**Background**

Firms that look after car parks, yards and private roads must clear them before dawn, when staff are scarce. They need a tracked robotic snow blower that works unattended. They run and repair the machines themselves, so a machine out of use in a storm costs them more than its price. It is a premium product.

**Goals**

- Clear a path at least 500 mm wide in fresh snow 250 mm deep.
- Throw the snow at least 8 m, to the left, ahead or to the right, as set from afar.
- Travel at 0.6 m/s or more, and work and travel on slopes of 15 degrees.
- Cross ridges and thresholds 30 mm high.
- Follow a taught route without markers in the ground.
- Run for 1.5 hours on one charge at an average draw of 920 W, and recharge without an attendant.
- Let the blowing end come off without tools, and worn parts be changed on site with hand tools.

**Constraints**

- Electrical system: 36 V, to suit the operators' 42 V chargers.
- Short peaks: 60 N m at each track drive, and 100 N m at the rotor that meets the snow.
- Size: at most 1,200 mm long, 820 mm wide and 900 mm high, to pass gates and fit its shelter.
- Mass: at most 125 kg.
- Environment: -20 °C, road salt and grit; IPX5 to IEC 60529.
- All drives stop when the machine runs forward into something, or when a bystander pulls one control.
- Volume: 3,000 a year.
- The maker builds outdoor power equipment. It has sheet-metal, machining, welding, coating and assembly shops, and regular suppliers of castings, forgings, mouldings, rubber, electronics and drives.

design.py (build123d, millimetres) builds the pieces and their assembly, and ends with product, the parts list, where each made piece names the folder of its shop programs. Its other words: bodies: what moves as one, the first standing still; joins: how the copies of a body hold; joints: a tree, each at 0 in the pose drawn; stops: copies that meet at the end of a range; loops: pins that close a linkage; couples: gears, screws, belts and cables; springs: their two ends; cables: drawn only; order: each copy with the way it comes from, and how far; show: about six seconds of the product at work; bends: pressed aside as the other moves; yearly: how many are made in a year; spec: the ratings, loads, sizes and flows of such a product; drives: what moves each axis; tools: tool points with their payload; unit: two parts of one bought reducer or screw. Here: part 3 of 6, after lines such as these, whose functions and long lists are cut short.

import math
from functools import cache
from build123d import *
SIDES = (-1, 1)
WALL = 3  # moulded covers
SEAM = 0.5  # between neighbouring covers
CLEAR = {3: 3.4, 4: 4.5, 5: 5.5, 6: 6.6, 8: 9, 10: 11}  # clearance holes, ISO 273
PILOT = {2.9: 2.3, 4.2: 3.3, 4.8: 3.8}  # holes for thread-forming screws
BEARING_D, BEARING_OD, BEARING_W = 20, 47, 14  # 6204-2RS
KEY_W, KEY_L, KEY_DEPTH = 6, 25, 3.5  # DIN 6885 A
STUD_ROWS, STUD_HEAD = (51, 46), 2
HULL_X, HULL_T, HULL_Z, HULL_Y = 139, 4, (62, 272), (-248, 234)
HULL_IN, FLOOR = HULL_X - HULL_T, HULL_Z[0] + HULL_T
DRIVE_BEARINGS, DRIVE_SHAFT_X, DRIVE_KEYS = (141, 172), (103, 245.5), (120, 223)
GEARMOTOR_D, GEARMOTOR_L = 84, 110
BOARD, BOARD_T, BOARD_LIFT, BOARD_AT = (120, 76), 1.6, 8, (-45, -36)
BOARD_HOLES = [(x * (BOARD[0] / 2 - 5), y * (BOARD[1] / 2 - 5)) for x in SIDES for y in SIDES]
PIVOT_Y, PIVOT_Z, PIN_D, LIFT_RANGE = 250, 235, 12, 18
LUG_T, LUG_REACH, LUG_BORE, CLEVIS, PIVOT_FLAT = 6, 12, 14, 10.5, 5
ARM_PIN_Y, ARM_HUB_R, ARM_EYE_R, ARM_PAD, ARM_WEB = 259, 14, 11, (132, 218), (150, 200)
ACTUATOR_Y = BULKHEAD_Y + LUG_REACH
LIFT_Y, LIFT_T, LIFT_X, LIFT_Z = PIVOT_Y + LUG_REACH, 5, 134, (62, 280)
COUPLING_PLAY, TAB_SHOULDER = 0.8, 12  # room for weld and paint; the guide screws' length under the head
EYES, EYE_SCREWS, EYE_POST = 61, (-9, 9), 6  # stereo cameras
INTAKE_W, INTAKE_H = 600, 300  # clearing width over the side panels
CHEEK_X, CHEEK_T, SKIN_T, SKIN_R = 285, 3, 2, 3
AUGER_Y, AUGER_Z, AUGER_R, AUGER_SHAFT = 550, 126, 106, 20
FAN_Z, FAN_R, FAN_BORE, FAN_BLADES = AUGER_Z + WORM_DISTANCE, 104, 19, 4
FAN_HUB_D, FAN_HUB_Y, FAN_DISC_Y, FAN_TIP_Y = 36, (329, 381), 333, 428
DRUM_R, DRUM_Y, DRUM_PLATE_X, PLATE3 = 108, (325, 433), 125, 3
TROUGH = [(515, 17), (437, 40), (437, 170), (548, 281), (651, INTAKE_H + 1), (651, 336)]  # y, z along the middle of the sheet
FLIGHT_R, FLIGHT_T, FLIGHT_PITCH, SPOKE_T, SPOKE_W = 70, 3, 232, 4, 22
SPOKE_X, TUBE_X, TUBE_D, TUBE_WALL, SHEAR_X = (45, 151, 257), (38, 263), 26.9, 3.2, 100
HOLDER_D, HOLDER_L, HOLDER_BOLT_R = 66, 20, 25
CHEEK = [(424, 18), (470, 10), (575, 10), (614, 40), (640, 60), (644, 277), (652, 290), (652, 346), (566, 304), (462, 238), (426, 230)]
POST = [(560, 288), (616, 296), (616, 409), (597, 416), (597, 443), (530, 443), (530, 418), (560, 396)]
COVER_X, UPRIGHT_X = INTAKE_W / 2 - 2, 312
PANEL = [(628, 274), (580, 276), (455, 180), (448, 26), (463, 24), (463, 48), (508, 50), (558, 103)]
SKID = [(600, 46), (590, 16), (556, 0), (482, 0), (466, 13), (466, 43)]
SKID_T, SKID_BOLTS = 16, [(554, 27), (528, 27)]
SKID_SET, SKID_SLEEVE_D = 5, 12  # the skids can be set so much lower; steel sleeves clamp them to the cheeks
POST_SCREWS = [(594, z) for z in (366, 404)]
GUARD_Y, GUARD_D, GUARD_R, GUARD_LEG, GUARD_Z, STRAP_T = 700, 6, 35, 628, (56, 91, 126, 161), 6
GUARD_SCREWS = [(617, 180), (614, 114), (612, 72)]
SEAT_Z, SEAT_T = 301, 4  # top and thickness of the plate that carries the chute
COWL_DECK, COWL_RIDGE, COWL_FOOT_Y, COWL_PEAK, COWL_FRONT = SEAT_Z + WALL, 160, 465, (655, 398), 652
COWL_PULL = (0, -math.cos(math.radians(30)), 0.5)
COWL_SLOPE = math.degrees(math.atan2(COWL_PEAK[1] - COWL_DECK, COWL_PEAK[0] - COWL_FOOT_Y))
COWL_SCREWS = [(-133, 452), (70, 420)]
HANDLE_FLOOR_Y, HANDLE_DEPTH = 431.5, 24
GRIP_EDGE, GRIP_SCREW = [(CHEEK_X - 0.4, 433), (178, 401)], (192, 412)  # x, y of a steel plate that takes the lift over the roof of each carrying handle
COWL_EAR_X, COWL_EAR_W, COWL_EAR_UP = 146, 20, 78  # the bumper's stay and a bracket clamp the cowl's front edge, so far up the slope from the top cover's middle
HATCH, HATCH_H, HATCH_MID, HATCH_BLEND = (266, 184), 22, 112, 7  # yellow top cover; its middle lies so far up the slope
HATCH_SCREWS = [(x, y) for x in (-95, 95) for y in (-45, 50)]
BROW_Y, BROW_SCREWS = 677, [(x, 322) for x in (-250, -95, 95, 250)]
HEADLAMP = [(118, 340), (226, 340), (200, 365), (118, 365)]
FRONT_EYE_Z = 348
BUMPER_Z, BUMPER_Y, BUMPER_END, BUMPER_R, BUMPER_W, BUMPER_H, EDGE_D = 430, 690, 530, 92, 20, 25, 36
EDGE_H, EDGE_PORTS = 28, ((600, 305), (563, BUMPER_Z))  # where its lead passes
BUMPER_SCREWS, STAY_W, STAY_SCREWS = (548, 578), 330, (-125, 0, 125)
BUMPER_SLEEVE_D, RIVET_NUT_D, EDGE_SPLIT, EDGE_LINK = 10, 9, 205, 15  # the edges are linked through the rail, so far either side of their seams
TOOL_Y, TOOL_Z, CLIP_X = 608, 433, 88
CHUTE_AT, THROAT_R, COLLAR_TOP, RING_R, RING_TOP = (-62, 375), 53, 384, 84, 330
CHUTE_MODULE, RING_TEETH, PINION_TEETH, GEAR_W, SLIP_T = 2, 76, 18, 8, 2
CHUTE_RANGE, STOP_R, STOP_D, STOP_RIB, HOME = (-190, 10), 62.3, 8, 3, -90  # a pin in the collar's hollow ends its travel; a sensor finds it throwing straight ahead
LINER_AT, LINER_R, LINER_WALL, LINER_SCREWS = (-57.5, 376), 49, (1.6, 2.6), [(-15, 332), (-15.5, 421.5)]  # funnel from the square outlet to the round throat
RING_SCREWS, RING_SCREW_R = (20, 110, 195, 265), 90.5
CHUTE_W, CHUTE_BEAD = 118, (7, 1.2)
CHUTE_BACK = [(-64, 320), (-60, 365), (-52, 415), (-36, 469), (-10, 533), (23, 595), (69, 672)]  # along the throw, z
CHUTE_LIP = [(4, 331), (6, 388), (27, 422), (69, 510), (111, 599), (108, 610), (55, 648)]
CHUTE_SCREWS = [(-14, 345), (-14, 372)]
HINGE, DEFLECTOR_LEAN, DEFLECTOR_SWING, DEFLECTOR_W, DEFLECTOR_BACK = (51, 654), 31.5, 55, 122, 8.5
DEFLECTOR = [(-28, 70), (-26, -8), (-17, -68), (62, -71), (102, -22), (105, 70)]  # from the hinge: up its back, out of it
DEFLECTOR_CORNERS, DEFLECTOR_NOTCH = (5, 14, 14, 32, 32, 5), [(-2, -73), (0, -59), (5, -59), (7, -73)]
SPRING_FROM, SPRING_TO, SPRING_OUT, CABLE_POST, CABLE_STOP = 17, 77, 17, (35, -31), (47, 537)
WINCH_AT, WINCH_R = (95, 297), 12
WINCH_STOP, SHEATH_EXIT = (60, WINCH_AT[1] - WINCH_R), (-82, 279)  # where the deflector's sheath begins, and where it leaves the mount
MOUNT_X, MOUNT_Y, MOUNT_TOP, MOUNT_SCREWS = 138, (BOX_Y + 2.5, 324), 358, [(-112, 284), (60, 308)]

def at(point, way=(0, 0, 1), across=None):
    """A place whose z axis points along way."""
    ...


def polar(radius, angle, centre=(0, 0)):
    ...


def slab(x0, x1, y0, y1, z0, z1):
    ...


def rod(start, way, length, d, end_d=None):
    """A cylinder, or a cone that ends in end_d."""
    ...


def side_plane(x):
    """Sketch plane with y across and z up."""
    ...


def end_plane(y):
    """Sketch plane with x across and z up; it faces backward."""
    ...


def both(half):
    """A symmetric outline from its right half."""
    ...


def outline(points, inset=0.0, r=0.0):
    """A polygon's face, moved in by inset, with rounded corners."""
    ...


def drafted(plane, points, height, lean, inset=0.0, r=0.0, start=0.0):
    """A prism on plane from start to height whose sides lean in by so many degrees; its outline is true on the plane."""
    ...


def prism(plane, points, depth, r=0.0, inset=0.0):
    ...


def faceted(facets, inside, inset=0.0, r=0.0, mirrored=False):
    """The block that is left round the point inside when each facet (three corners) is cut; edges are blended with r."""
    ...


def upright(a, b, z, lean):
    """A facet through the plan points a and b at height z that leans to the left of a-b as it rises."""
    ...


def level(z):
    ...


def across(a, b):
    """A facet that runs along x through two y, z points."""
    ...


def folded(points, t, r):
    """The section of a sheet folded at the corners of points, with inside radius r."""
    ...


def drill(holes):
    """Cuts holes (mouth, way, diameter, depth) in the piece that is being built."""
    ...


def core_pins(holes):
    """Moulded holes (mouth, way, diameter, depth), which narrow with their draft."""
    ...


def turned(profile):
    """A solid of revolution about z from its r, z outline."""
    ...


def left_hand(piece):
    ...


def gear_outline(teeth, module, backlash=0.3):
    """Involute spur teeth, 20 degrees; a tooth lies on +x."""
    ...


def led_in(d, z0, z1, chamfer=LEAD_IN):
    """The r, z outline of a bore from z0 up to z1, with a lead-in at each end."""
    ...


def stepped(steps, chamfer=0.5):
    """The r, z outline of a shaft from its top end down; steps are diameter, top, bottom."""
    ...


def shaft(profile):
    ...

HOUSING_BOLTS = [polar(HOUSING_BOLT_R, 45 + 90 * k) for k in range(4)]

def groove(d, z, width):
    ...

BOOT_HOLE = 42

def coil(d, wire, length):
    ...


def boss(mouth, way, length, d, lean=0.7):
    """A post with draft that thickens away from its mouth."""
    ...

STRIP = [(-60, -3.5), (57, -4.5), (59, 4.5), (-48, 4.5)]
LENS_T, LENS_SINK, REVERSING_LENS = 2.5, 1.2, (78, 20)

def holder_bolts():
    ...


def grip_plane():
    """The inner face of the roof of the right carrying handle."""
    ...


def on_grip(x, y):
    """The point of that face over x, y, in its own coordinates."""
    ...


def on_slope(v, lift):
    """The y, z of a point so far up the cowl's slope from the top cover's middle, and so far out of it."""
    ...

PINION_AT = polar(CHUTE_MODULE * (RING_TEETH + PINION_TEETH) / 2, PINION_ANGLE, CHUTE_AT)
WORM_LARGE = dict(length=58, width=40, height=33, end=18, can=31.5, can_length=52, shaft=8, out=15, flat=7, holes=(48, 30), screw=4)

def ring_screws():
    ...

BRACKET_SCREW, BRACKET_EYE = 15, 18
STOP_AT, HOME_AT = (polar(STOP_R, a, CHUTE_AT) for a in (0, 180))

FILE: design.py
def make_auger_spoke():
    with BuildPart() as spoke:
        with BuildSketch():
            add(outline([(s * x, s * y) for s in SIDES for x, y in both([(AUGER_R - 1, SPOKE_W / 2), (55, SPOKE_W / 2), (12, 22)])]))
            Circle(TUBE_D / 2 + 0.15, mode=Mode.SUBTRACT)
        extrude(amount=SPOKE_T / 2, both=True)
    return spoke.part


def helicoid(r0, r1, low, high, start=0, sweep=180, left=False):
    """The strip between two radii that winds round z at the flights' pitch; low and high are its faces' offsets, square to it."""
    stretch = lambda r: math.hypot(1, FLIGHT_PITCH / (2 * math.pi * r))
    section = Face(Wire.make_polygon([(r0, 0, low * stretch(r0)), (r1, 0, low * stretch(r1)), (r1, 0, high * stretch(r1)), (r0, 0, high * stretch(r0))]))
    path = Edge.make_helix(FLIGHT_PITCH, FLIGHT_PITCH * sweep / 360, (r0 + r1) / 2)
    strip = Pos(0, 0, FLIGHT_PITCH * (start - 90) / 360) * Rot(0, 0, start) * Solid.sweep(section, Wire([path]), is_frenet=True)
    return left_hand(strip) if left else strip


def flight(left):
    """Half a turn of ribbon, from spoke to spoke."""
    with BuildPart() as ribbon:
        add(helicoid(FLIGHT_R, AUGER_R, -FLIGHT_T / 2, FLIGHT_T / 2, left=left))
        add(slab(-150, 150, SPOKE_W / 2 + 0.1, 150, -100, 100), mode=Mode.INTERSECT)
    return ribbon.part


def make_right_flight():
    return flight(False)


def make_left_flight():
    return flight(True)


HOLDER = stepped([(34, HOLDER_L, 7), (HOLDER_D, 7, 0)])


def make_auger_bearing_holder():
    with BuildPart() as holder:
        add(turned([*HOLDER, (11.5, 0), (11.5, HOLDER_L)]))
        drill([((x, y, 0), (0, 0, 1), 6, 7) for x, y in holder_bolts()])  # M6
    return holder.part


FAN_HUB = stepped([(FAN_HUB_D, FAN_HUB_Y[1], FAN_HUB_Y[0])], 1)
FAN_KEYWAY = FAN_BORE / 2 + 2.8


def make_impeller_hub():
    with BuildPart() as hub:
        add(turned(FAN_HUB + led_in(FAN_BORE, *FAN_HUB_Y)))
        add(slab(0, FAN_KEYWAY, -KEY_W / 2, KEY_W / 2, *FAN_HUB_Y), mode=Mode.SUBTRACT)
    return hub.part


def make_impeller_disc():
    with BuildPart() as disc:
        with BuildSketch():
            Circle(FAN_R)
            Circle(FAN_HUB_D / 2 + 0.15, mode=Mode.SUBTRACT)
        extrude(amount=PLATE3)
    return disc.part


def make_impeller_blade():
    """A paddle with a lip that cups forward in its direction of travel."""
    height = FAN_TIP_Y - FAN_DISC_Y - PLATE3
    with BuildPart() as blade:
        with BuildSketch(Plane.YZ):
            add(folded([(0, 0), (0, height - 18), (15, height - 1)], PLATE3, 2 * PLATE3))
        extrude(amount=FAN_R - 2)
        root, hub = FAN_HUB_D / 2 + 0.1, FAN_HUB_Y[1] - FAN_DISC_Y - PLATE3 - 3
        add(prism(end_plane(30), [(root, 0), (FAN_R, 0), (FAN_R, height + 5), (48, height + 5), (48, height - 26), (root, hub)], 40), mode=Mode.INTERSECT)
    return blade.part


GUARD_X = CHEEK_X - STRAP_T - GUARD_D / 2


def u_path(half, front, end, r):
    with BuildLine() as path:
        FilletPolyline((-half, end), (-half, front), (half, front), (half, end), radius=r)
    return path.wire()


def make_guard_rod():
    with BuildPart() as guard:
        with BuildSketch(end_plane(GUARD_LEG)):
            with Locations((-GUARD_X, 0)):
                Circle(GUARD_D / 2)
        sweep(path=u_path(GUARD_X, GUARD_Y, GUARD_LEG, GUARD_R))
    return guard.part


def make_guard_strap():
    with BuildPart() as strap:
        with BuildSketch():
            add(outline([(606, 192), (602, 56), (616, 48), (642, 50), (645, 192)], r=3))
            with Locations(*GUARD_SCREWS):
                Circle(2.5, mode=Mode.SUBTRACT)  # M5
        extrude(amount=STRAP_T)
    return strap.part


BUMPER_X = UPRIGHT_X + BUMPER_W / 2


def bumper_holes():
    return ([((s * UPRIGHT_X, y, 0), (s, 0, 0), RIVET_NUT_D, 4) for s in SIDES for y in BUMPER_SCREWS]
            + [((s * EDGE_SPLIT + x, BUMPER_Y + BUMPER_W / 2, 0), (0, -1, 0), 6, 4) for s in SIDES for x in (-EDGE_LINK, EDGE_LINK)]
            + [((x, BUMPER_Y - BUMPER_W / 2, 0), (0, 1, 0), PILOT[4.8], 4) for x in STAY_SCREWS] + [((-UPRIGHT_X, EDGE_PORTS[1][0], 0), (-1, 0, 0), 6, BUMPER_W)])


def make_bumper_rail():
    with BuildPart() as rail:
        with BuildSketch(end_plane(BUMPER_END)):
            with Locations((-BUMPER_X, 0)):
                RectangleRounded(BUMPER_W, BUMPER_H, 3)
                RectangleRounded(BUMPER_W - 4, BUMPER_H - 4, 1, mode=Mode.SUBTRACT)
        sweep(path=u_path(BUMPER_X, BUMPER_Y, BUMPER_END, BUMPER_R))
        drill(bumper_holes())
    return rail.part


def make_bumper_stay():
    """It runs over the brow; its two ears are screwed through the cowl to the housing's brackets."""
    face, foot, end = BUMPER_Y - BUMPER_W / 2 - SKIN_T / 2, BROW[0][1] + 0.5 + SKIN_T / 2, on_slope(COWL_EAR_UP - 10, SKIN_T / 2)
    knee, slope = end[0] + (foot - end[1]) / math.tan(math.radians(COWL_SLOPE)), hatch_plane().offset(SKIN_T)
    ear = [COWL_EAR_X + s * COWL_EAR_W / 2 for s in SIDES]
    with BuildPart() as stay:
        with BuildSketch(side_plane(0)):
            add(folded([(face, BUMPER_Z + BUMPER_H / 2), (face, foot), (knee, foot), end], SKIN_T, SKIN_T))
        extrude(amount=STAY_W / 2, both=True)
        add([slab(x0, x1, 600, COWL_PEAK[0] + 2, 350, 420) for x0, x1 in ((-STAY_W, -ear[1]), (-ear[0], ear[0]), (ear[1], STAY_W))], mode=Mode.SUBTRACT)
        drill([((x, face - 2, BUMPER_Z), (0, 1, 0), CLEAR[5], 4) for x in STAY_SCREWS])
        drill([(slope.from_local_coords((s * COWL_EAR_X, COWL_EAR_UP)), -slope.z_dir, CLEAR[6], SKIN_T) for s in SIDES])
    return stay.part


# ======== Snow module: mouldings

COWL_X = CHEEK_X - 0.3
RIDGE = (COWL_RIDGE, COWL_FOOT_Y, COWL_DECK), (COWL_RIDGE, *COWL_PEAK)
KNEE, SHOULDER, HEEL = (CHEEK_X, *CHEEK[8]), (CHEEK_X, *CHEEK[9]), (CHEEK_X, *CHEEK[10])
BACK_WALL = [HEEL, (CHEEK_X, *CHEEK[0]), (COWL_RIDGE, 386, 280)]
HANDLE_RIM = [(279, 424, 217), (279, 424, 143), (185, 394, 166), (162, 387, 197), (162, 387, 256)]


def cowl_pockets(inset=0.0):
    """The two recesses of the right carrying handle, and the bevel round the lower one; their walls run the way the mould opens."""
    pull = Vector(COWL_PULL)
    mouth = Plane((0, 405, 0), x_dir=(1, 0, 0), z_dir=pull)
    seen = lambda points: [tuple(mouth.to_local_coords(Vector(p)))[:2] for p in points]
    a, b, c = (Vector(p) for p in BACK_WALL)
    out = (b - a).cross(c - a).normalized()
    out = out if out.Y < 0 else -out
    mouth_corners = [(272, 422, 207), (272, 422, 154), (190, 396, 176), (172, 390, 200), (172, 390, 240)]
    rear = drafted(mouth.offset(105), seen(mouth_corners), 80, -4, -inset, start=-75)
    wall = Plane(a, z_dir=out)
    rear = rear.split(end_plane(HANDLE_FLOOR_Y + inset), Keep.TOP).split(wall.offset(-HANDLE_DEPTH - inset), Keep.TOP)
    bevel = drafted(wall, [tuple(wall.to_local_coords(Vector(p)))[:2] for p in HANDLE_RIM], 2, -50, -inset, start=-3 - inset)
    top = drafted(mouth.offset(110), seen([(268, 432, 239), (182, 404, 274), (182, 436, 284), (256, 448, 250)]), 80, -4, -inset, start=-60)
    return [rear, bevel, top.split(Plane((270, 440, 228 - inset * 1.2), z_dir=Vector(0.4, -0.3, 1)), Keep.TOP)]


@cache
def cowl_form(inset=0.0):
    wide = [[(s * 300, 0, 0), (s * 300, 1, 0), (s * 300, 0, 1)] for s in SIDES]
    hood = faceted([across(RIDGE[0][1:], RIDGE[1][1:]), [*RIDGE, KNEE], [RIDGE[0], KNEE, SHOULDER], across((440, 0), (440, 1)), across((700, 0), (700, 1)), level(-20), *wide],
                   (0, 560, 150), inset, 7, True)
    back = faceted([level(COWL_DECK), [RIDGE[0], SHOULDER, HEEL], BACK_WALL, across((376, 0), (376, 1)),
                    across((520, 0), (520, 1)), level(-30), *[[(x * 1.01, y, z) for x, y, z in f] for f in wide]], (0, 450, 150), inset, 5, True)
    pockets = cowl_pockets(inset)
    return hood.fuse(back).cut(*pockets, *map(left_hand, pockets))


def cowl_trim():
    """What lies below and ahead of the cowl."""
    return prism(side_plane(-400), [(300, CHEEK[0][1]), (TROUGH[1][0] - 2, CHEEK[0][1]), (COWL_FRONT, 100), (COWL_FRONT, 500), (800, 500), (800, -100), (300, -100)], 800)


def cowl_openings():
    """Over the impeller's drum, and round the chute."""
    return [slab(-DRUM_PLATE_X - 6, DRUM_PLATE_X + 6, 360, 392, 0, SEAT_Z + 10), slab(CHUTE_AT[0] - RING_R - 13, 0, 360, 428, SEAT_Z - 24, SEAT_Z + 10),
            rod((*CHUTE_AT, SEAT_Z - 24), (0, 0, 1), 60, 2 * (RING_R + 12.5))]


def hatch_plane():
    return Plane((0, *RIDGE[0][1:]), x_dir=(1, 0, 0), z_dir=(0, -math.sin(math.radians(COWL_SLOPE)), math.cos(math.radians(COWL_SLOPE)))).shift_origin(
        (0, *polar(HATCH_MID, COWL_SLOPE, RIDGE[0][1:])))


def grip_screw_places():
    return pair(grip_plane().location * at((*on_grip(*GRIP_SCREW), -WALL), (0, 0, -1)))


def cowl_holes():
    slope = hatch_plane()
    return ([((x, y, COWL_DECK), (0, 0, -1), CLEAR[4], WALL + 0.5) for x, y in COWL_SCREWS]
            + [(slope.from_local_coords(p), -slope.z_dir, CLEAR[4], WALL + 0.5) for p in HATCH_SCREWS]
            + [(slope.from_local_coords((s * COWL_EAR_X, COWL_EAR_UP)), -slope.z_dir, CLEAR[6], WALL + 0.5) for s in SIDES]
            + [(p.position, -Plane(p).z_dir, CLEAR[6], WALL + 0.5) for p in grip_screw_places()])


@cache
def cowl_blank():
    with BuildPart() as cowl:
        add(cowl_form())
        add(cowl_form(WALL), mode=Mode.SUBTRACT)
        add(slab(-COWL_X, COWL_X, 300, 800, 0, 500), mode=Mode.INTERSECT)
        add([cowl_trim(), *cowl_openings()], mode=Mode.SUBTRACT)
    return cowl.part


def make_cowl():
    with BuildPart() as cowl:
        add(cowl_blank())
        drill(cowl_holes())
    return cowl.part


def hatch_form(inset=0.0):
    """In the hatch's own frame: z out of the slope, y up it."""
    x, y, lip = HATCH[0] / 2, HATCH[1] / 2, 5
    plan = [(x - 14, -y), (x, -y + 14), (x, y - 10), (x - 10, y)]
    crest = [(x - 36, -y + 36), (x - 26, -y + 46), (x - 26, y - 24), (x - 30, y - 20)]
    ring, top = [(-plan[0][0], -y), *plan, (-plan[3][0], y)], [crest[0], *crest]
    return faceted([level(HATCH_H), level(-30), *[upright(a, b, 0, 1) for a, b in zip(ring, ring[1:])],
                    *[[(*a, lip), (*b, lip), (*c, HATCH_H)] for a, b, c in zip(ring, ring[1:], top)]], (0, 0, 0), inset, HATCH_BLEND, True)


def clip_foot_z():
    top = hatch_plane().offset(HATCH_H)
    return top.origin.Z + (TOOL_Y - top.origin.Y) * math.tan(math.radians(COWL_SLOPE))


def make_top_cover():
    with BuildPart() as cover:
        add(hatch_form())
        add([hatch_form(WALL), slab(-200, 200, -200, 200, -50, 0)], mode=Mode.SUBTRACT)
        add([boss((x, y, 0), (0, 0, 1), HATCH_H - 1, 8.4) for x, y in HATCH_SCREWS])
        core_pins([((x, y, 0), (0, 0, 1), PILOT[4.2], HATCH_H - 3) for x, y in HATCH_SCREWS])
    return cover.part


TOOL_NECK = 18


def make_tool_clip():
    """A fork that takes the tool's neck from above; its foot is bonded to the top cover."""
    foot, slope, half = clip_foot_z() - TOOL_Z, math.tan(math.radians(COWL_SLOPE)), TOOL_NECK / 2 + 0.2
    right = [(half - 1.1, 4), (half + 0.4, 7), (half + 2.4, 7), (half + 2.4, TOOL_RIM - 3), (2, TOOL_RIM - 3), (2, foot + 3.4 + 2 * slope), (13, foot + 3.4 + 13 * slope), (13, foot + 13 * slope)]
    left = [(-13, foot - 13 * slope), (-13, foot + 3.4 - 13 * slope), (-2, foot + 3.4 - 2 * slope), *[(-y, z) for y, z in reversed(right[:5])]]
    fork = [(-half, 1), (-half, TOOL_RIM), (half, TOOL_RIM), (half, 1)]
    with BuildPart() as clip:
        add(Solid.make_loft([(Plane.XY.offset(z) * outline(right + left + fork, abs(z) * 0.012)).outer_wire() for z in (-11, 0, 11)], True))
    return clip.part


TOOL = [(-250, 8), (-243, 13.5), (-146, 13.5), (-134, TOOL_NECK / 2), (168, TOOL_NECK / 2), (178, 7.5)]  # x, half width
TOOL_RIM = -9
BLADE = [(149, 12), (163, 30), (223, 30), (244.5, 12), (245, TOOL_RIM), (223, -32), (170, -32), (147, TOOL_RIM)]


def tool_form(inset=0.0):
    """A round-backed handle that is hollow underneath."""
    def section(x, half):
        r, low = half - inset, TOOL_RIM - 4
        sides = Wire.make_polygon([(x, r, 0), (x, r + 0.2, low), (x, -r - 0.2, low), (x, -r, 0)], close=False)
        return Wire([Edge.make_three_point_arc((x, -r, 0), (x, 0, r), (x, r, 0)), *sides.edges()])
    ends = [(TOOL[0][0] + inset, TOOL[0][1]), (TOOL[1][0] + inset / 2, TOOL[1][1]), *TOOL[2:-1], (TOOL[-1][0] - inset, TOOL[-1][1])]
    return Solid.make_loft([section(*s) for s in ends], True) & drafted(Plane.XY.offset(TOOL_RIM), [(x, y) for y, x in both([(30, TOOL[0][0] + 0.2), (30, TOOL[-1][0] - 0.2)])], 30, 2, inset, start=-5)


def tool_blade():
    thickness = Solid.make_loft([Wire.make_polygon([(x, y, z) for x, y in both([(260, t), (260, -t)])]) for z, t in ((-35, 1.4), (TOOL_RIM, 1.8), (35, 1.3))], True)
    return prism(end_plane(5), BLADE, 10) & thickness


def make_clean_out_tool():
    with BuildPart() as tool:
        add(tool_form() - slab(-300, 300, -50, 50, -40, TOOL_RIM))
        add(tool_form(WALL), mode=Mode.SUBTRACT)
        add([tool_blade(), drafted(Plane.XY.offset(TOOL_RIM), [(x, y) for y, x in both([(1.9, 146.5), (1.9, 176.5)])], 18, -0.8) & tool_form(1)])  # its root is a rib in the handle
    return tool.part


def side_cover_form(inset=0.0):
    base = side_plane(CHEEK_X + CHEEK_T)
    return drafted(base, CHEEK, COVER_X - CHEEK_X - CHEEK_T - inset, 28, inset, start=-3).fuse(drafted(base, POST, UPRIGHT_X - CHEEK_X - CHEEK_T - inset, 2, inset, start=-4))


SIDE_FIXINGS = [(p, COVER_X, CLEAR[5]) for p in GUARD_SCREWS] + [((y, BUMPER_Z), UPRIGHT_X, BUMPER_SLEEVE_D + 0.3) for y in BUMPER_SCREWS]
FRONT_RIB = [(627, 66), (632, 70), (634.5, 222), (629.5, 228)]  # along the cover's leading edge
PANEL_R = 3
UPRIGHT_STRIP = [(580, 412), (597, 412), (611, 406), (611, 312), (598, 297), (580, 297)]


def skid_slot(y, z, wall, depth):
    """The way in which a skid's sleeve is set up or down."""
    width = SKID_SLEEVE_D + 0.3 + 2 * wall
    plan = [(y + a, z - SKID_SET / 2 + b) for a, b in both([(width / 2, (width + SKID_SET) / 2), (width / 2, -(width + SKID_SET) / 2)])]
    return drafted(side_plane(CHEEK_X + CHEEK_T), plan, depth, -0.6, r=width / 2 - 0.5)


@cache
def make_right_side_cover():
    base = CHEEK_X + CHEEK_T
    with BuildPart() as cover:
        add(side_cover_form())
        add([side_cover_form(WALL), slab(270, base, 400, 700, -10, 500)], mode=Mode.SUBTRACT)
        add([boss((base, *p), (1, 0, 0), face - base - 1, d + 4.4) for p, face, d in SIDE_FIXINGS] + [boss((base, *p), (1, 0, 0), UPRIGHT_X - base - 1, 8.4) for p in POST_SCREWS])
        add([boss((base, *p), (1, 0, 0), face - base, d, 0.5) for p, face, d in SIDE_FIXINGS], mode=Mode.SUBTRACT)
        core_pins([((base, *p), (1, 0, 0), PILOT[4.2] + 0.2, UPRIGHT_X - base - WALL) for p in POST_SCREWS])
        add([skid_slot(y, z, 2.2, COVER_X - base - 1) & side_cover_form(1) for y, z in SKID_BOLTS])
        add([skid_slot(y, z, 0, COVER_X - base) for y, z in SKID_BOLTS], mode=Mode.SUBTRACT)
        add(drafted(side_plane(COVER_X), FRONT_RIB, 1.5, 25, start=-0.5))
        drill([((UPRIGHT_X, *EDGE_PORTS[1]), (-1, 0, 0), 6, WALL)])
    return cover.part


def make_left_side_cover():
    return left_hand(make_right_side_cover())

def flat_trim(points, thickness, r):
    with BuildPart() as trim:
        with BuildSketch():
            add(outline(points, r=r))
        extrude(amount=thickness)
    return trim.part


def make_side_panel():
    return flat_trim(PANEL, INTAKE_W / 2 - COVER_X, PANEL_R)


def make_upright_panel():
    return flat_trim(UPRIGHT_STRIP, 2, PANEL_R)


def make_headlamp_lens():
    return flat_trim(HEADLAMP, LENS_T, 3)


def make_light_strip():
    return flat_trim(STRIP, 1.5, 2)


SKID_SLOT, SKID_FLOOR, SKID_WALL, SKID_SOLE = [(508, 18), (480, 18), (480, 33), (508, 33)], 2, 3, 4.7


def skid_form(inset=0.0):
    """Its outer face looks along +z; two cups sink the bolts, and a slot lightens its heel."""
    half = SKID_T / 2
    cups = [rod((y, z, SKID_FLOOR - inset), (0, 0, 1), half + inset, 18 + 2 * inset, 18.6 + 2 * inset) for y, z in SKID_BOLTS]
    slot = drafted(Plane.XY.offset(SKID_FLOOR), SKID_SLOT, half, -2, -inset, 2 + inset, start=-inset)
    return drafted(Plane.XY.offset(-half), SKID, SKID_T - inset, 1, inset, 7 - inset, start=-2).cut(slot, *cups)


def skid_room(inset):
    """The skid's hollow, over a sole that is thick for wear."""
    return skid_form(inset) & drafted(Plane.XY.offset(-SKID_T / 2), [(440, 0), (640, 0), (640, 80), (440, 80)], SKID_T, 1, inset + SKID_SOLE - SKID_WALL, start=-3)


@cache
def make_right_skid():
    half = SKID_T / 2
    with BuildPart() as skid:
        add(skid_form())
        add([skid_room(SKID_WALL), slab(400, 700, -50, 100, -20, -half)], mode=Mode.SUBTRACT)
        add([boss((y, z, -half), (0, 0, 1), half - 1, SKID_SLEEVE_D + 5) for y, z in SKID_BOLTS])
        core_pins([((y, z, -half), (0, 0, 1), SKID_SLEEVE_D + 0.3, half + SKID_FLOOR) for y, z in SKID_BOLTS])
    return skid.part


def make_left_skid():
    return left_hand(make_right_skid())


BROW = [(COWL_RIDGE, COWL_PEAK[1] - 1.5), (COVER_X, 342), (COVER_X, INTAKE_H + 2)]
FRONT_EYE_Y = BROW_Y - 4 - WALL  # inside of the camera's recess


def brow_form(inset=0.0):
    face = Plane((0, COWL_FRONT + SEAM, 0), x_dir=(-1, 0, 0), z_dir=(0, 1, 0))
    depth = BROW_Y - COWL_FRONT - SEAM
    shape = drafted(face, both(BROW), depth - inset, 1, inset, start=-5) & drafted(face.offset(depth - 7), both(BROW), 10, 45, inset, start=-30)
    return shape - drafted(face.offset(depth), both([(66, 366), (76, 348), (66, 330)]), 4, -25, -inset, start=-4 - inset)


def make_brow():
    back = COWL_FRONT + SEAM
    with BuildPart() as brow:
        add(brow_form())
        add([brow_form(WALL), slab(-320, 320, 600, back, 250, 450)], mode=Mode.SUBTRACT)
        add([boss((x, COWL_FRONT, z), (0, 1, 0), BROW_Y - COWL_FRONT - 1, 8.4) for x, z in BROW_SCREWS])
        add([boss((x, FRONT_EYE_Y - EYE_POST, FRONT_EYE_Z), (0, 1, 0), EYE_POST + 1, 6.4) for x in EYE_SCREWS])
        core_pins([((x, FRONT_EYE_Y - EYE_POST, FRONT_EYE_Z), (0, 1, 0), PILOT[2.9], EYE_POST + 1) for x in EYE_SCREWS])
        core_pins([((x, COWL_FRONT, z), (0, 1, 0), PILOT[4.2], BROW_Y - COWL_FRONT - WALL) for x, z in BROW_SCREWS])
        drill([((s * EYES / 2, BROW_Y, FRONT_EYE_Z), (0, -1, 0), 22.2, 8) for s in SIDES])
        add([slab(s * 160 - 14, s * 160 + 14, BROW_Y - 4, BROW_Y + 1, 350, 355) for s in SIDES], mode=Mode.SUBTRACT)  # behind the lenses
    return brow.part


def mount_form(inset=0.0):
    rear, front = MOUNT_Y
    block = faceted([upright((MOUNT_X, rear), (MOUNT_X, front), 250, 1), upright((-MOUNT_X, rear), (MOUNT_X, rear), SEAT_Z, 2), upright((MOUNT_X, front), (-MOUNT_X, front), SEAT_Z, 2),
                     level(MOUNT_TOP), level(220), [(104, 0, MOUNT_TOP), (104, 1, MOUNT_TOP), (MOUNT_X, 0, MOUNT_TOP - 30)]], (0, 295, 300), inset, 5, True)
    return block - rod((*CHUTE_AT, 220), (0, 0, 1), 150, 2 * (RING_R + inset), 2 * (RING_R + 4 + inset))


def mount_underside():
    """The seat plate, on which the cover stands, and the ring guard's flange, the pinion and a screw, which it straddles."""
    return drafted(Plane.XY.offset(SEAT_Z), both([(DRUM_PLATE_X + 2, 400), (DRUM_PLATE_X + 2, 200)]), -110, 1).fuse(
        slab(-200, 200, 200, 400, 190, 250), rod((*CHUTE_AT, COWL_DECK + 0.5), (0, 0, -1), 110, 2 * RING_R + 26, 2 * RING_R + 30),
        rod((*PINION_AT, SEAT_Z + 17), (0, 0, -1), 30, 43, 44), rod((*ring_screws()[3], SEAT_Z + 7), (0, 0, -1), 10, 10, 10.5))


def mount_cup(x, y, inset=0.0):
    return rod((x, y, SEAT_Z + WALL - inset), (0, 0, 1), 60, 10 + 2 * inset, 12 + 2 * inset)


def make_mount_cover():
    with BuildPart() as cover:
        add(mount_form())
        add(mount_form(WALL), mode=Mode.SUBTRACT)
        add([mount_cup(x, y, WALL) & mount_form(1) for x, y in MOUNT_SCREWS])
        add([mount_underside(), *[mount_cup(x, y) for x, y in MOUNT_SCREWS]], mode=Mode.SUBTRACT)
        drill([((x, y, SEAT_Z), (0, 0, 1), CLEAR[4], 5) for x, y in MOUNT_SCREWS] + [((*SHEATH_EXIT, MOUNT_TOP), (0, 0, -1), 8, 5)])
    return cover.part


# ======== Chute. Its pieces are drawn about the chute's axis, with the throw toward +x.

GEAR_Z = SEAT_Z + SLIP_T
SKIRT_R, FLANGE_Z = 72.5, RING_TOP - 1
EAR_Y = THROAT_R + WALL


def make_slip_ring():
    with BuildPart() as ring:
        with BuildSketch():
            Circle(RING_R - 3.3)
            Circle(THROAT_R, mode=Mode.SUBTRACT)
            with Locations(*[(x - CHUTE_AT[0], y - CHUTE_AT[1]) for x, y in (STOP_AT, HOME_AT, *LINER_SCREWS)]):
                Circle(STOP_D / 2 + 0.15, mode=Mode.SUBTRACT)
        extrude(amount=SLIP_T)
    return ring.part


def collar_holes():
    return [((x, s * (EAR_Y + 2), z), (0, -s, 0), CLEAR[4], 8) for s in SIDES for x, z in CHUTE_SCREWS]


def ear_inside(z):
    return THROAT_R - 0.2 + 0.6 * (z - FLANGE_Z + 2) / (COLLAR_TOP - FLANGE_Z + 3)


def collar_wall(inset=0.0):
    """The upstand's plan: round in front, with straight ears that the chute is screwed to."""
    def ring(z, r):
        return Wire([Edge.make_three_point_arc((0, -r, z), (r, 0, z), (0, r, z)), *Wire.make_polygon([(0, r, z), (-70, r, z), (-70, -r, z), (0, -r, z)], close=False).edges()])
    low, high = (EAR_Y + 0.2, EAR_Y - 0.35) if not inset else (ear_inside(FLANGE_Z - 2), ear_inside(COLLAR_TOP + 1))
    return Solid.make_loft([ring(FLANGE_Z - 1 - inset, low), ring(COLLAR_TOP + inset, high)], True)


STOP_FOOT, HOME_MAGNET = GEAR_Z + 3, polar(STOP_R, -HOME)


def stop_rib(turn, side):
    """A rib across the collar's hollow, which meets the stop pin when the chute has turned so far."""
    off = side * (STOP_D + STOP_RIB) / 2
    plan = [(x, off + y * STOP_RIB / 2) for x, y in ((EAR_Y - 2, -1), (SKIRT_R - 2, -1), (SKIRT_R - 2, 1), (EAR_Y - 2, 1))]
    return Rot(0, 0, 180 - turn) * drafted(under_flange(), [(x, -y) for x, y in plan], FLANGE_Z - 1 - STOP_FOOT, 0.55, -0.08)


def under_flange():
    return Plane((0, 0, FLANGE_Z - 1), x_dir=(1, 0, 0), z_dir=(0, 0, -1))


@cache
def collar_blank():
    rib = Solid.make_loft([Wire.make_polygon([(EAR_Y - 2, -w, z), (r, -w, z), (r, w, z), (EAR_Y - 2, w, z)]) for z, r, w in ((FLANGE_Z - 1, SKIRT_R - 1, 1.5), (COLLAR_TOP - 2, EAR_Y + 0.6, 0.9))], True)
    with BuildPart() as collar:
        add(turned([(THROAT_R - 1, GEAR_Z), (EAR_Y - 1, GEAR_Z), (EAR_Y - 0.6, FLANGE_Z - WALL), (SKIRT_R - 3.4, FLANGE_Z - WALL), (SKIRT_R - 3, GEAR_Z), (SKIRT_R + 0.3, GEAR_Z),
                    (SKIRT_R, FLANGE_Z), (THROAT_R - 0.6, FLANGE_Z)]))
        with BuildSketch(Plane.XY.offset(GEAR_Z)):
            add(gear_outline(RING_TEETH, CHUTE_MODULE))
            Circle(SKIRT_R - 1, mode=Mode.SUBTRACT)
        extrude(amount=GEAR_W)
        add((collar_wall() - collar_wall(1)) & prism(end_plane(80), [(-26, FLANGE_Z - 2), (-24, COLLAR_TOP), (80, COLLAR_TOP), (80, FLANGE_Z - 2)], 160))
        add([Rot(0, 0, a) * rib for a in (-65, -22, 22, 65)])
        add([stop_rib(CHUTE_RANGE[0], 1), stop_rib(CHUTE_RANGE[1], -1), boss((*HOME_MAGNET, STOP_FOOT), (0, 0, 1), FLANGE_Z - 1 - STOP_FOOT, 9)])
        drill([((*HOME_MAGNET, STOP_FOOT), (0, 0, 1), 6.1, 3)])
        core_pins([((*HOME_MAGNET, STOP_FOOT), (0, 0, 1), 5, FLANGE_Z - WALL - STOP_FOOT)])
    return collar.part


def make_chute_collar():
    with BuildPart() as collar:
        add(collar_blank())
        drill(collar_holes())
    return collar.part


def pinion_gap():
    return rod((PINION_AT[0] - CHUTE_AT[0], PINION_AT[1] - CHUTE_AT[1], GEAR_Z + GEAR_W + 0.8), (0, 0, -1), 20, 42, 43)


def make_ring_guard():
    """Covers the ring gear, and keeps the collar and the pinion down by their teeth."""
    hold, inner = GEAR_Z + GEAR_W + 0.3, SKIRT_R + 0.7
    with BuildPart() as guard:
        add(turned([(RING_R - 3, SEAT_Z), (RING_R + 11.5, SEAT_Z), (RING_R + 11.4, COWL_DECK), (RING_R + 0.3, COWL_DECK), (RING_R - 0.2, RING_TOP - 2), (RING_R - 2.2, RING_TOP),
                    (inner + 0.3, RING_TOP), (inner, hold), (inner + 2.6, hold), (inner + 3, RING_TOP - WALL), (RING_R - 3.5, RING_TOP - WALL)]))
        add(pinion_gap(), mode=Mode.SUBTRACT)
        drill([((*polar(RING_SCREW_R, a), SEAT_Z), (0, 0, 1), CLEAR[4], WALL) for a in RING_SCREWS])
    return guard.part


def d_bore(size, height):
    with BuildPart() as bore:
        Cylinder(size["shaft"] / 2 - 0.01, height, align=(Align.CENTER, Align.CENTER, Align.MIN))
        add(slab(size["flat"] - size["shaft"] / 2, 9, -9, 9, 0, height), mode=Mode.SUBTRACT)
    return bore.part


PINION_HUB = 3  # reaches down to the end of the shaft's flat


def make_chute_pinion():
    with BuildPart() as pinion:
        with BuildSketch():
            add(gear_outline(PINION_TEETH, CHUTE_MODULE))
        extrude(amount=GEAR_W)
        add(turned([(6.9, 3), (12.5, 3), (12.8, GEAR_W), (6.7, GEAR_W)]), mode=Mode.SUBTRACT)
        add(rod((0, 0, 0), (0, 0, -1), PINION_HUB, 13, 12.8))
        add(Pos(0, 0, -PINION_HUB) * d_bore(WORM_LARGE, GEAR_W + PINION_HUB), mode=Mode.SUBTRACT)
    return pinion.part


WINCH_TOP, WINCH_GROOVE, WINCH_SCREW_Z = 21, (2 * WINCH_R - 1.6, 13, 6), 5
WINCH_ANCHOR = (0, WINCH_GROOVE[0] / 2, WINCH_GROOVE[1] + WINCH_GROOVE[2] / 2), (0, -1, 0), 2, WINCH_R - 3  # the wire's nipple lies in the bore behind it
WINCH = [(WINCH_R + 2.5, WINCH_TOP), (WINCH_R + 3, WINCH_TOP - 0.5), (WINCH_R + 3, 0)]


def make_cable_drum():
    with BuildPart() as drum:
        add(turned([*WINCH, (3, 0), (3, WINCH_TOP)]))
        add(groove(*WINCH_GROOVE), mode=Mode.SUBTRACT)
        drill([((WINCH_R + 3, 0, WINCH_SCREW_Z), (-1, 0, 0), 4, WINCH_R + 1.5), WINCH_ANCHOR])  # M4 for the set screw
    return drum.part


def make_cable_bracket():
    """Holds the adjuster at either end of the deflector cable's sheath."""
    with BuildPart() as bracket:
        with BuildSketch(Plane.XZ):
            add(folded([(-BRACKET_SCREW - 7, 1), (-1, 1), (-1, BRACKET_EYE + 8)], 2, 2))
        extrude(amount=8, both=True)
        drill([((-BRACKET_SCREW, 0, 0), (0, 0, 1), CLEAR[4], 2), ((0, 0, BRACKET_EYE), (-1, 0, 0), 6.2, 2)])
    return bracket.part


def channel_section(back, half, corner, reach=220):
    """Plan of a channel that opens toward +x: flat back, bevelled corners, sides with draft."""
    return [(x, y) for y, x in both([(half - corner, back), (half, back + corner * 0.8), (half + 0.012 * reach, back + reach)])]


@cache
def chute_form(inset=0.0):
    wires = []
    for k, (back, z) in enumerate(CHUTE_BACK):
        (x0, z0), (x1, z1) = CHUTE_BACK[max(k - 1, 0)], CHUTE_BACK[min(k + 1, len(CHUTE_BACK) - 1)]
        narrow = 5.5 * max(z - COLLAR_TOP, 0) / 290
        wires.append(Wire.make_polygon([(x, y, z) for x, y in channel_section(back + inset * math.hypot(1, (x1 - x0) / (z1 - z0)), CHUTE_W / 2 - narrow - inset, 28 - narrow * 1.5 - inset * 0.5)]))
    return Solid.make_loft(wires)


def chute_front():
    """What lies under, ahead of and above the chute."""
    return prism(end_plane(100), [(-100, FLANGE_Z), (CHUTE_LIP[0][0], FLANGE_Z), *CHUTE_LIP[1:], (20, CHUTE_LIP[-1][1] + 0.5), (20, 700), (320, 700), (320, 300), (-100, 300)], 200)


def deflector_plane():
    """At the hinge: x up the deflector's back, z out of it."""
    (a, b), (c, d) = polar(1, 90 - DEFLECTOR_LEAN), polar(1, 180 - DEFLECTOR_LEAN)
    return Plane((HINGE[0], 0, HINGE[1]), x_dir=(a, 0, b), z_dir=(c, 0, d))


def from_hinge(up, out, y=0.0):
    return deflector_plane().from_local_coords((up, y, out))


LUG_NOSE = tuple(Vector(12, DEFLECTOR_BACK - WALL).rotate(Axis.Z, -DEFLECTOR_SWING))[:2]  # the deflector comes down on the lugs' noses, and back up against their heels
HINGE_LUG = [(-32, -14), (-23, DEFLECTOR_BACK - WALL), (-19, DEFLECTOR_BACK - WALL), (-4, 4.2), (0, 4.9), (4.1, 2.8), LUG_NOSE, (8, -9.5), (-6, -14)]
SPRING_LUG = [(-40, -14), (-22, 12), (9, SPRING_OUT + 5), (SPRING_FROM, SPRING_OUT + 5), (SPRING_FROM, SPRING_OUT - 4), (1, 9.5), (3.4, 3.4), (4.9, 0), (3, -3.8), (-3, -6.3), (-6, -14)]
HINGE_LUG_Y = 28  # the near lug carries the spring


CHUTE_LUGS = [(SPRING_LUG, HINGE_LUG_Y), (HINGE_LUG, 0), (HINGE_LUG, -HINGE_LUG_Y)]


def lug_profile(points):
    return [(p.X, p.Z) for p in (from_hinge(*q) for q in points)]


def chute_lug(profile, y):
    """A lug on the chute's back; it thins away from the throw, for draft."""
    return prism(end_plane(y + 5), profile, 10) & prism(Plane.XY.offset(600), [(70, y - 2.15), (70, y + 2.15), (0, y + 1.5), (0, y - 1.5)], 120)


@cache
def cable_stop_place():
    """The cable bracket's place on the chute's side, with its eye toward the deflector's post."""
    x, z = CABLE_STOP
    post = from_hinge(*CABLE_POST)
    way = Vector(post.X - x, 0, post.Z - z).normalized()
    point, normal = max(chute_form().find_intersection_points(Axis(Vector(x, 0, z) - way * BRACKET_SCREW, (0, 1, 0))), key=lambda hit: hit[0].Y)
    return at(point + normal * 0.03, normal, way - normal * way.dot(normal)) * Pos(BRACKET_SCREW, 0, 0)


def chute_holes():
    stop = cable_stop_place() * Pos(-BRACKET_SCREW, 0, 0)
    return [*[((x, s * 62, z), (0, -s, 0), CLEAR[4], 8) for s in SIDES for x, z in CHUTE_SCREWS],
            (from_hinge(0, 0, 32), (0, -1, 0), 4.3, 36), (from_hinge(0, 0, -32), (0, 1, 0), 4.3, 8),
            (from_hinge(SPRING_FROM - 4, SPRING_OUT, HINGE_LUG_Y + 3), (0, -1, 0), 3, 6), (stop.position, -Plane(stop).z_dir, CLEAR[4], 5)]


@cache
def chute_blank():
    with BuildPart() as chute:
        add(chute_form())
        add(chute_form(-CHUTE_BEAD[1]) & prism(end_plane(100), [(x + k, z) for k, run in ((-CHUTE_BEAD[0], CHUTE_LIP[:5]), (5, CHUTE_LIP[4::-1])) for x, z in run], 200))  # the bead along its edges
        add(chute_front(), mode=Mode.SUBTRACT)
        add([chute_lug(lug_profile(points), y) for points, y in CHUTE_LUGS])
        add(chute_form(WALL), mode=Mode.SUBTRACT)
    return chute.part


def make_chute():
    with BuildPart() as chute:
        add(chute_blank())
        drill(chute_holes())
    return chute.part


def deflector_form(inset=0.0):
    """In the frame of deflector_plane."""
    return prism(Plane.YZ.offset(-80), [(y, -x) for x, y in channel_section(-DEFLECTOR_BACK + inset, DEFLECTOR_W / 2 - inset, 22 - inset * 0.5)], 220)


def deflector_profile():
    face = outline(DEFLECTOR)
    for corner, r in zip(DEFLECTOR, DEFLECTOR_CORNERS):
        face = face.fillet_2d(r, [face.vertices().sort_by_distance(corner)[0]])
    return Solid.extrude(end_plane(100) * face, (0, -200, 0)) - prism(end_plane(100), DEFLECTOR_NOTCH, 200, 1.5)


def deflector_side(out):
    """Half the deflector's width at a height out of its back."""
    return DEFLECTOR_W / 2 + 0.012 * 220 * (DEFLECTOR_BACK - 17.6 - out) / (220 - 17.6)


HINGE_PIN_D, HINGE_PIN_L = 4, 110


def deflector_holes():
    return [*[((0, s * (HINGE_PIN_L / 2 + 1), 0), (0, -s, 0), HINGE_PIN_D - 0.1, 16) for s in SIDES], ((SPRING_TO + 4, HINGE_LUG_Y + 3, SPRING_OUT), (0, -1, 0), 3, 6),
            ((CABLE_POST[0], DEFLECTOR_W / 2 + 2, CABLE_POST[1]), (0, -1, 0), CLEAR[5], 6)]


@cache
def deflector_blank():
    with BuildPart() as deflector:
        add(deflector_form())
        add(deflector_form(WALL), mode=Mode.SUBTRACT)
        add(deflector_profile(), mode=Mode.INTERSECT)
        for s in SIDES:  # eyes for the hinge pin
            eye = [(x, s * (HINGE_PIN_L / 2 - 2) + y) for x, y in both([(5, 2), (5, -2)])]
            add(drafted(Plane.XY.offset(-5), eye, 10, 0.6))
        add(drafted(Plane.XY.offset(DEFLECTOR_BACK), [(SPRING_TO + 4.35 + x, HINGE_LUG_Y + y) for x, y in both([(4.65, 2), (4.65, -2)])], SPRING_OUT + 5 - DEFLECTOR_BACK, 1, start=-1))
        add(slab(-40, 8, HINGE_LUG_Y - 2.4, HINGE_LUG_Y + 2.4, 0, 12), mode=Mode.SUBTRACT)  # round the chute's spring lug
    return deflector.part


def make_deflector():
    with BuildPart() as deflector:
        add(deflector_blank())
        drill(deflector_holes())
    return deflector.part


HINGE_KNURL = 6


def make_hinge_pin():
    """The end that goes in last is knurled, and bites in the deflector's eye."""
    with BuildPart() as pin:
        add(shaft(stepped([(HINGE_PIN_D, HINGE_PIN_L, 0)])))
    return pin.part


SPRING_D, SPRING_WIRE = 12, 1.4


def make_deflector_spring():
    """It pulls with 16 N when the deflector is up, which leaves enough to draw the wire back through its sheath."""
    return coil(SPRING_D, SPRING_WIRE, SPRING_TO - SPRING_FROM - 0.3)


def bare_board():
    with BuildPart() as board:
        with BuildSketch():
            Rectangle(*BOARD)
            with Locations(*BOARD_HOLES):
                Circle(1.6, mode=Mode.SUBTRACT)
        extrude(amount=BOARD_T)
    return board.part


def make_power_board():
    return bare_board()


def make_module_board():
    return bare_board()


# ======== Bought parts, drawn to their outside sizes

HEX = {3: 5.5, 4: 7, 5: 8, 6: 10, 8: 13, 10: 16}  # across flats


def hexagon(across_flats, z0, z1):
    return prism(Plane.XY.offset(z0), [polar(across_flats / math.sqrt(3), 60 * k) for k in range(6)], z1 - z0)


def ring(bore, outside, z0, z1):
    return turned([(bore / 2, z0), (outside / 2, z0), (outside / 2, z1), (bore / 2, z1)])


@cache
def standard(name):
    """A screw (head on z = 0, shank toward -z), or a nut (standing on z = 0), by its standard's name."""
    kind, size = name.split()
    d, length = (float(v) for v in (size.lstrip("M") + "x0").split("x")[:2])
    shank = [(0, -length), (d / 2 - 0.5, -length), (d / 2, -length + 0.5), (d / 2, 0)]
    with BuildPart() as part:
        if kind == "ISO4762":
            head = {4: 7, 6: 10, 8: 13, 10: 16}[d] / 2
            add(turned([*shank, (head, 0), (head, d - 0.5), (head - 0.5, d), (0, d)]))
            add(hexagon(0.8 * d, 0.45 * d, d), mode=Mode.SUBTRACT)
        elif kind == "ISO7380":
            head = {3: 5.7, 4: 7.6, 5: 9.5, 6: 10.5}[d] / 2
            add(turned([*shank, (head, 0), (head, 0.08 * d), (0.88 * head, 0.25 * d), (0.45 * head, 0.55 * d), (0, 0.55 * d)]))
            add(hexagon(0.6 * d, 0.15 * d, d), mode=Mode.SUBTRACT)
        elif kind == "ISO10642":
            add(turned([*shank[:3], (d / 2, -0.62 * d), (1.12 * d, 0), (0, 0)]))
            add(hexagon(0.62 * d, -0.45 * d, 0), mode=Mode.SUBTRACT)
        elif kind == "ISO4017":
            add([turned([*shank, (0, 0)]), hexagon(HEX[d], 0, 0.65 * d)])
        elif kind == "ISO4026":
            add(turned([*shank, (0, 0)]))
            add(hexagon(0.5 * d, -0.5 * d, 0), mode=Mode.SUBTRACT)
        elif kind == "TAPPING":
            add(turned([(0, -length), (0.1 * d, -length), (d / 2, 0.8 * d - length), (d / 2, 0), (0.95 * d, 0), (0.95 * d, 0.48 * d), (0.62 * d, 0.83 * d), (0, 0.83 * d)]))
            add([slab(-a * d, a * d, -b * d, b * d, 0.45 * d, d) for a, b in ((0.45, 0.1), (0.1, 0.45))], mode=Mode.SUBTRACT)
        else:
            height = d / 2 if kind == "ISO4035" else {4: 3.2, 5: 4.7, 6: 5.2, 8: 6.8, 10: 8.4}[d]
            add(hexagon(HEX[d], 0, height))
            if kind == "ISO10511":
                add(rod((0, 0, height), (0, 0, 1), {4: 5, 5: 6.2, 6: 7, 8: 9.2, 10: 11.4}[d] - height, 0.94 * HEX[d], 0.8 * HEX[d]))
            drill([((0, 0, 0), (0, 0, 1), d, 2 * d)])
    return part.part


def panel_nut(d):
    return hexagon(d + 4, 0, 3) - rod((0, 0, 0), (0, 0, 1), 3, d)


def panel_part(d, length, head):
    """A part with a threaded neck through a panel; head is its r, z outline on the outside."""
    return turned([(0, -length), (d / 2, -length), (d / 2, 0), *head, (0, head[-1][1])])


def standoff(d, length, stud, depth):
    return hexagon(HEX[d], 0, length).fuse(rod((0, 0, 0), (0, 0, -1), stud, d)) - rod((0, 0, length), (0, 0, -1), depth, d)


def circlip(groove_d, t, back, lug, gap):
    """A shaft circlip to DIN 471, sprung into its groove."""
    inner = groove_d / 2
    with BuildPart() as clip:
        with BuildSketch():
            with Locations((0, 0.2 * back)):
                Circle(inner + 0.8 * back)
            with Locations((0, -0.6 * inner)):
                Rectangle(gap + 2 * lug, inner + lug, align=(Align.CENTER, Align.MAX))
            Circle(inner + lug, mode=Mode.INTERSECT)
            Circle(inner, mode=Mode.SUBTRACT)
            Rectangle(gap, inner + 2 * lug, align=(Align.CENTER, Align.MAX), mode=Mode.SUBTRACT)
            with Locations(*[polar(inner + lug / 2, 270 + s * math.degrees((gap + lug) / (groove_d + lug))) for s in SIDES]):
                Circle(lug / 4, mode=Mode.SUBTRACT)
        extrude(amount=t)
    return clip.part


def flanged_bush(bore, outside, length, flange, t):
    return turned([(bore / 2 + 0.03, t), (flange / 2, t), (flange / 2, 0), (outside / 2, 0), (outside / 2, t - length), (bore / 2 + 0.03, t - length)])


def grommet(hole, bore, outside, t):
    """Its panel reaches from z = 0 down to -t."""
    with BuildPart() as part:
        with Locations((0, 0, 1), (0, 0, -t - 1)):
            Cylinder(outside / 2, 2)
        fillet(part.edges(), 0.8)
        with Locations((0, 0, -t / 2)):
            Cylinder(hole / 2, t)
            Cylinder(bore / 2, t + 4, mode=Mode.SUBTRACT)
        fillet(part.edges().filter_by(GeomType.CIRCLE).filter_by(lambda edge: abs(edge.radius - bore / 2) < 0.01), 0.4)
    return part.part


def push_in_grommet(hole, bore, outside, t):
    """For thick walls: a tapered lip goes through the hole, and springs out behind it."""
    return turned([(bore / 2, 2), (outside / 2, 2), (outside / 2, 0), (hole / 2, 0), (hole / 2, -t), (hole / 2 + 0.9, -t), (hole / 2 + 0.9, -t - 1), (hole / 2 - 1, -t - 4), (bore / 2, -t - 4)])


def make_flap_pin():
    """Three grooves at its outer end raise ridges that bite in the flap."""
    with BuildPart() as pin:
        add(shaft(stepped([(3, 14, 0)], 0.3)))
        with PolarLocations(1.5, 3), Locations((0, 0, 12)):
            Box(0.5, 0.5, 4, rotation=(0, 0, 45), mode=Mode.SUBTRACT)
    return pin.part


def make_stop_pin():
    """A spring pin, as sprung into its hole"""
    length, wall = 20, 1.5
    with BuildPart() as pin:
        add(shaft(stepped([(STOP_D, length, 0)], 0.8)))
        drill([((0, 0, 0), (0, 0, 1), STOP_D - 2 * wall, length)])
    return pin.part


def make_inner_ring():
    return ring(BEARING_D, 28.6, 0, BEARING_W)


def make_outer_ring():
    return ring(28.9, BEARING_OD, 0, BEARING_W)


def make_stud():
    """A screw-in ice stud with a carbide tip."""
    return turned([(0, -8), (0.5, -8), (1.45, -6), (1.45, 0), (3.2, 0), (3.2, 0.6), (1.2, STUD_HEAD), (0, STUD_HEAD)])


def make_tab_screw():
    shoulder = TAB_SHOULDER
    return turned([(0, -LIFT_T), (2.5, -LIFT_T), (2.5, 0), (3, 0), (3, shoulder), (6, shoulder), (6, shoulder + 3), (0, shoulder + 3)]) - hexagon(3, shoulder + 1, shoulder + 3)


def make_key():
    with BuildPart() as key:
        with BuildSketch(Plane.YZ):
            SlotOverall(KEY_L, KEY_W, rotation=90)
        extrude(amount=KEY_W)
    return key.part


def make_gearmotor_case():
    """Brake and encoder, brushless motor, planetary stages and pilot, along z."""
    back = HULL_IN - GEARMOTOR_L
    with BuildPart() as case:
        add(turned([(0, back), (31, back), (33, back + 2), (33, back + 22), (40, back + 22), (40, back + 66), (GEARMOTOR_D / 2, back + 66), (GEARMOTOR_D / 2, HULL_IN),
                    (BEARING_OD / 2 - 0.05, HULL_IN), (BEARING_OD / 2 - 0.05, DRIVE_BEARINGS[0]), (20, DRIVE_BEARINGS[0]), (20, HULL_IN), (15.1, HULL_IN), (15.1, 130.1), (16.1, 130.1),
                    (16.1, 94.9), (0, 94.9)]))
        drill([((x, y, HULL_IN), (0, 0, -1), 6, 16) for x, y in HOUSING_BOLTS])
    return case.part


def make_gearmotor_output():
    with BuildPart() as output:
        add(turned([(0, 95), (16, 95), (16, 130), (15, 130), (15, 139), (BEARING_D / 2, 139), (BEARING_D / 2, 101), (0, 101)]))
        add(slab(0, BEARING_D / 2 + 2.8, -KEY_W / 2, KEY_W / 2, 101, 139), mode=Mode.SUBTRACT)
    return output.part


ACTUATOR_L, ACTUATOR_TUBE = ARM_PIN_Y - ACTUATOR_Y, 168


def actuator_eye(y):
    return rod((-CLEVIS + 0.6, y, 0), (1, 0, 0), 2 * CLEVIS - 1.2, 21)


def make_actuator_case():
    with BuildPart() as case:
        add(prism(end_plane(48), both([(20, 62), (20, -20)]), 33, 10))
        add([actuator_eye(0), slab(-9.9, 9.9, 0, 16, -9, 9), rod((0, 48, 0), (0, 1, 0), ACTUATOR_TUBE - 48, 32), rod((0, 48, 41), (0, 1, 0), 72, 38)])
        drill([((-15, 0, 0), (1, 0, 0), PIN_D + 0.06, 30), ((0, 52, 0), (0, 1, 0), 19.1, ACTUATOR_TUBE)])
    return case.part


def make_actuator_rod():
    with BuildPart() as ram:
        add([rod((0, 66, 0), (0, 1, 0), ACTUATOR_L - 70, 19), actuator_eye(ACTUATOR_L)])
        drill([((-15, ACTUATOR_L, 0), (1, 0, 0), PIN_D + 0.06, 30)])
    return ram.part


def make_rod_boot():
    hole = BOOT_HOLE / 2
    return turned([(9.5, 1), (13, 1), (13, -2), (hole + 3, -2), (hole + 3, 0), (hole, 0), (hole, HULL_T), (hole + 3, HULL_T), (hole + 3, HULL_T + 2), (13, HULL_T + 2), (13, 3), (9.5, 3)])


def battery_handle():
    """A folding chest handle, lying flat."""
    with BuildPart() as handle:
        add(prism(Plane.XY, both([(50, 8), (50, -32)]), 2, 6))
        with BuildLine():
            FilletPolyline((-20, -8, 5), (-45, -8, 5), (-45, 38, 5), (45, 38, 5), (45, -8, 5), (20, -8, 5), radius=10)
        with BuildSketch(Plane((-20, -8, 5), z_dir=(1, 0, 0))):
            Circle(3.5)
        sweep()
        add(rod((-32, 38, 6.5), (1, 0, 0), 64, 12))
    return handle.part
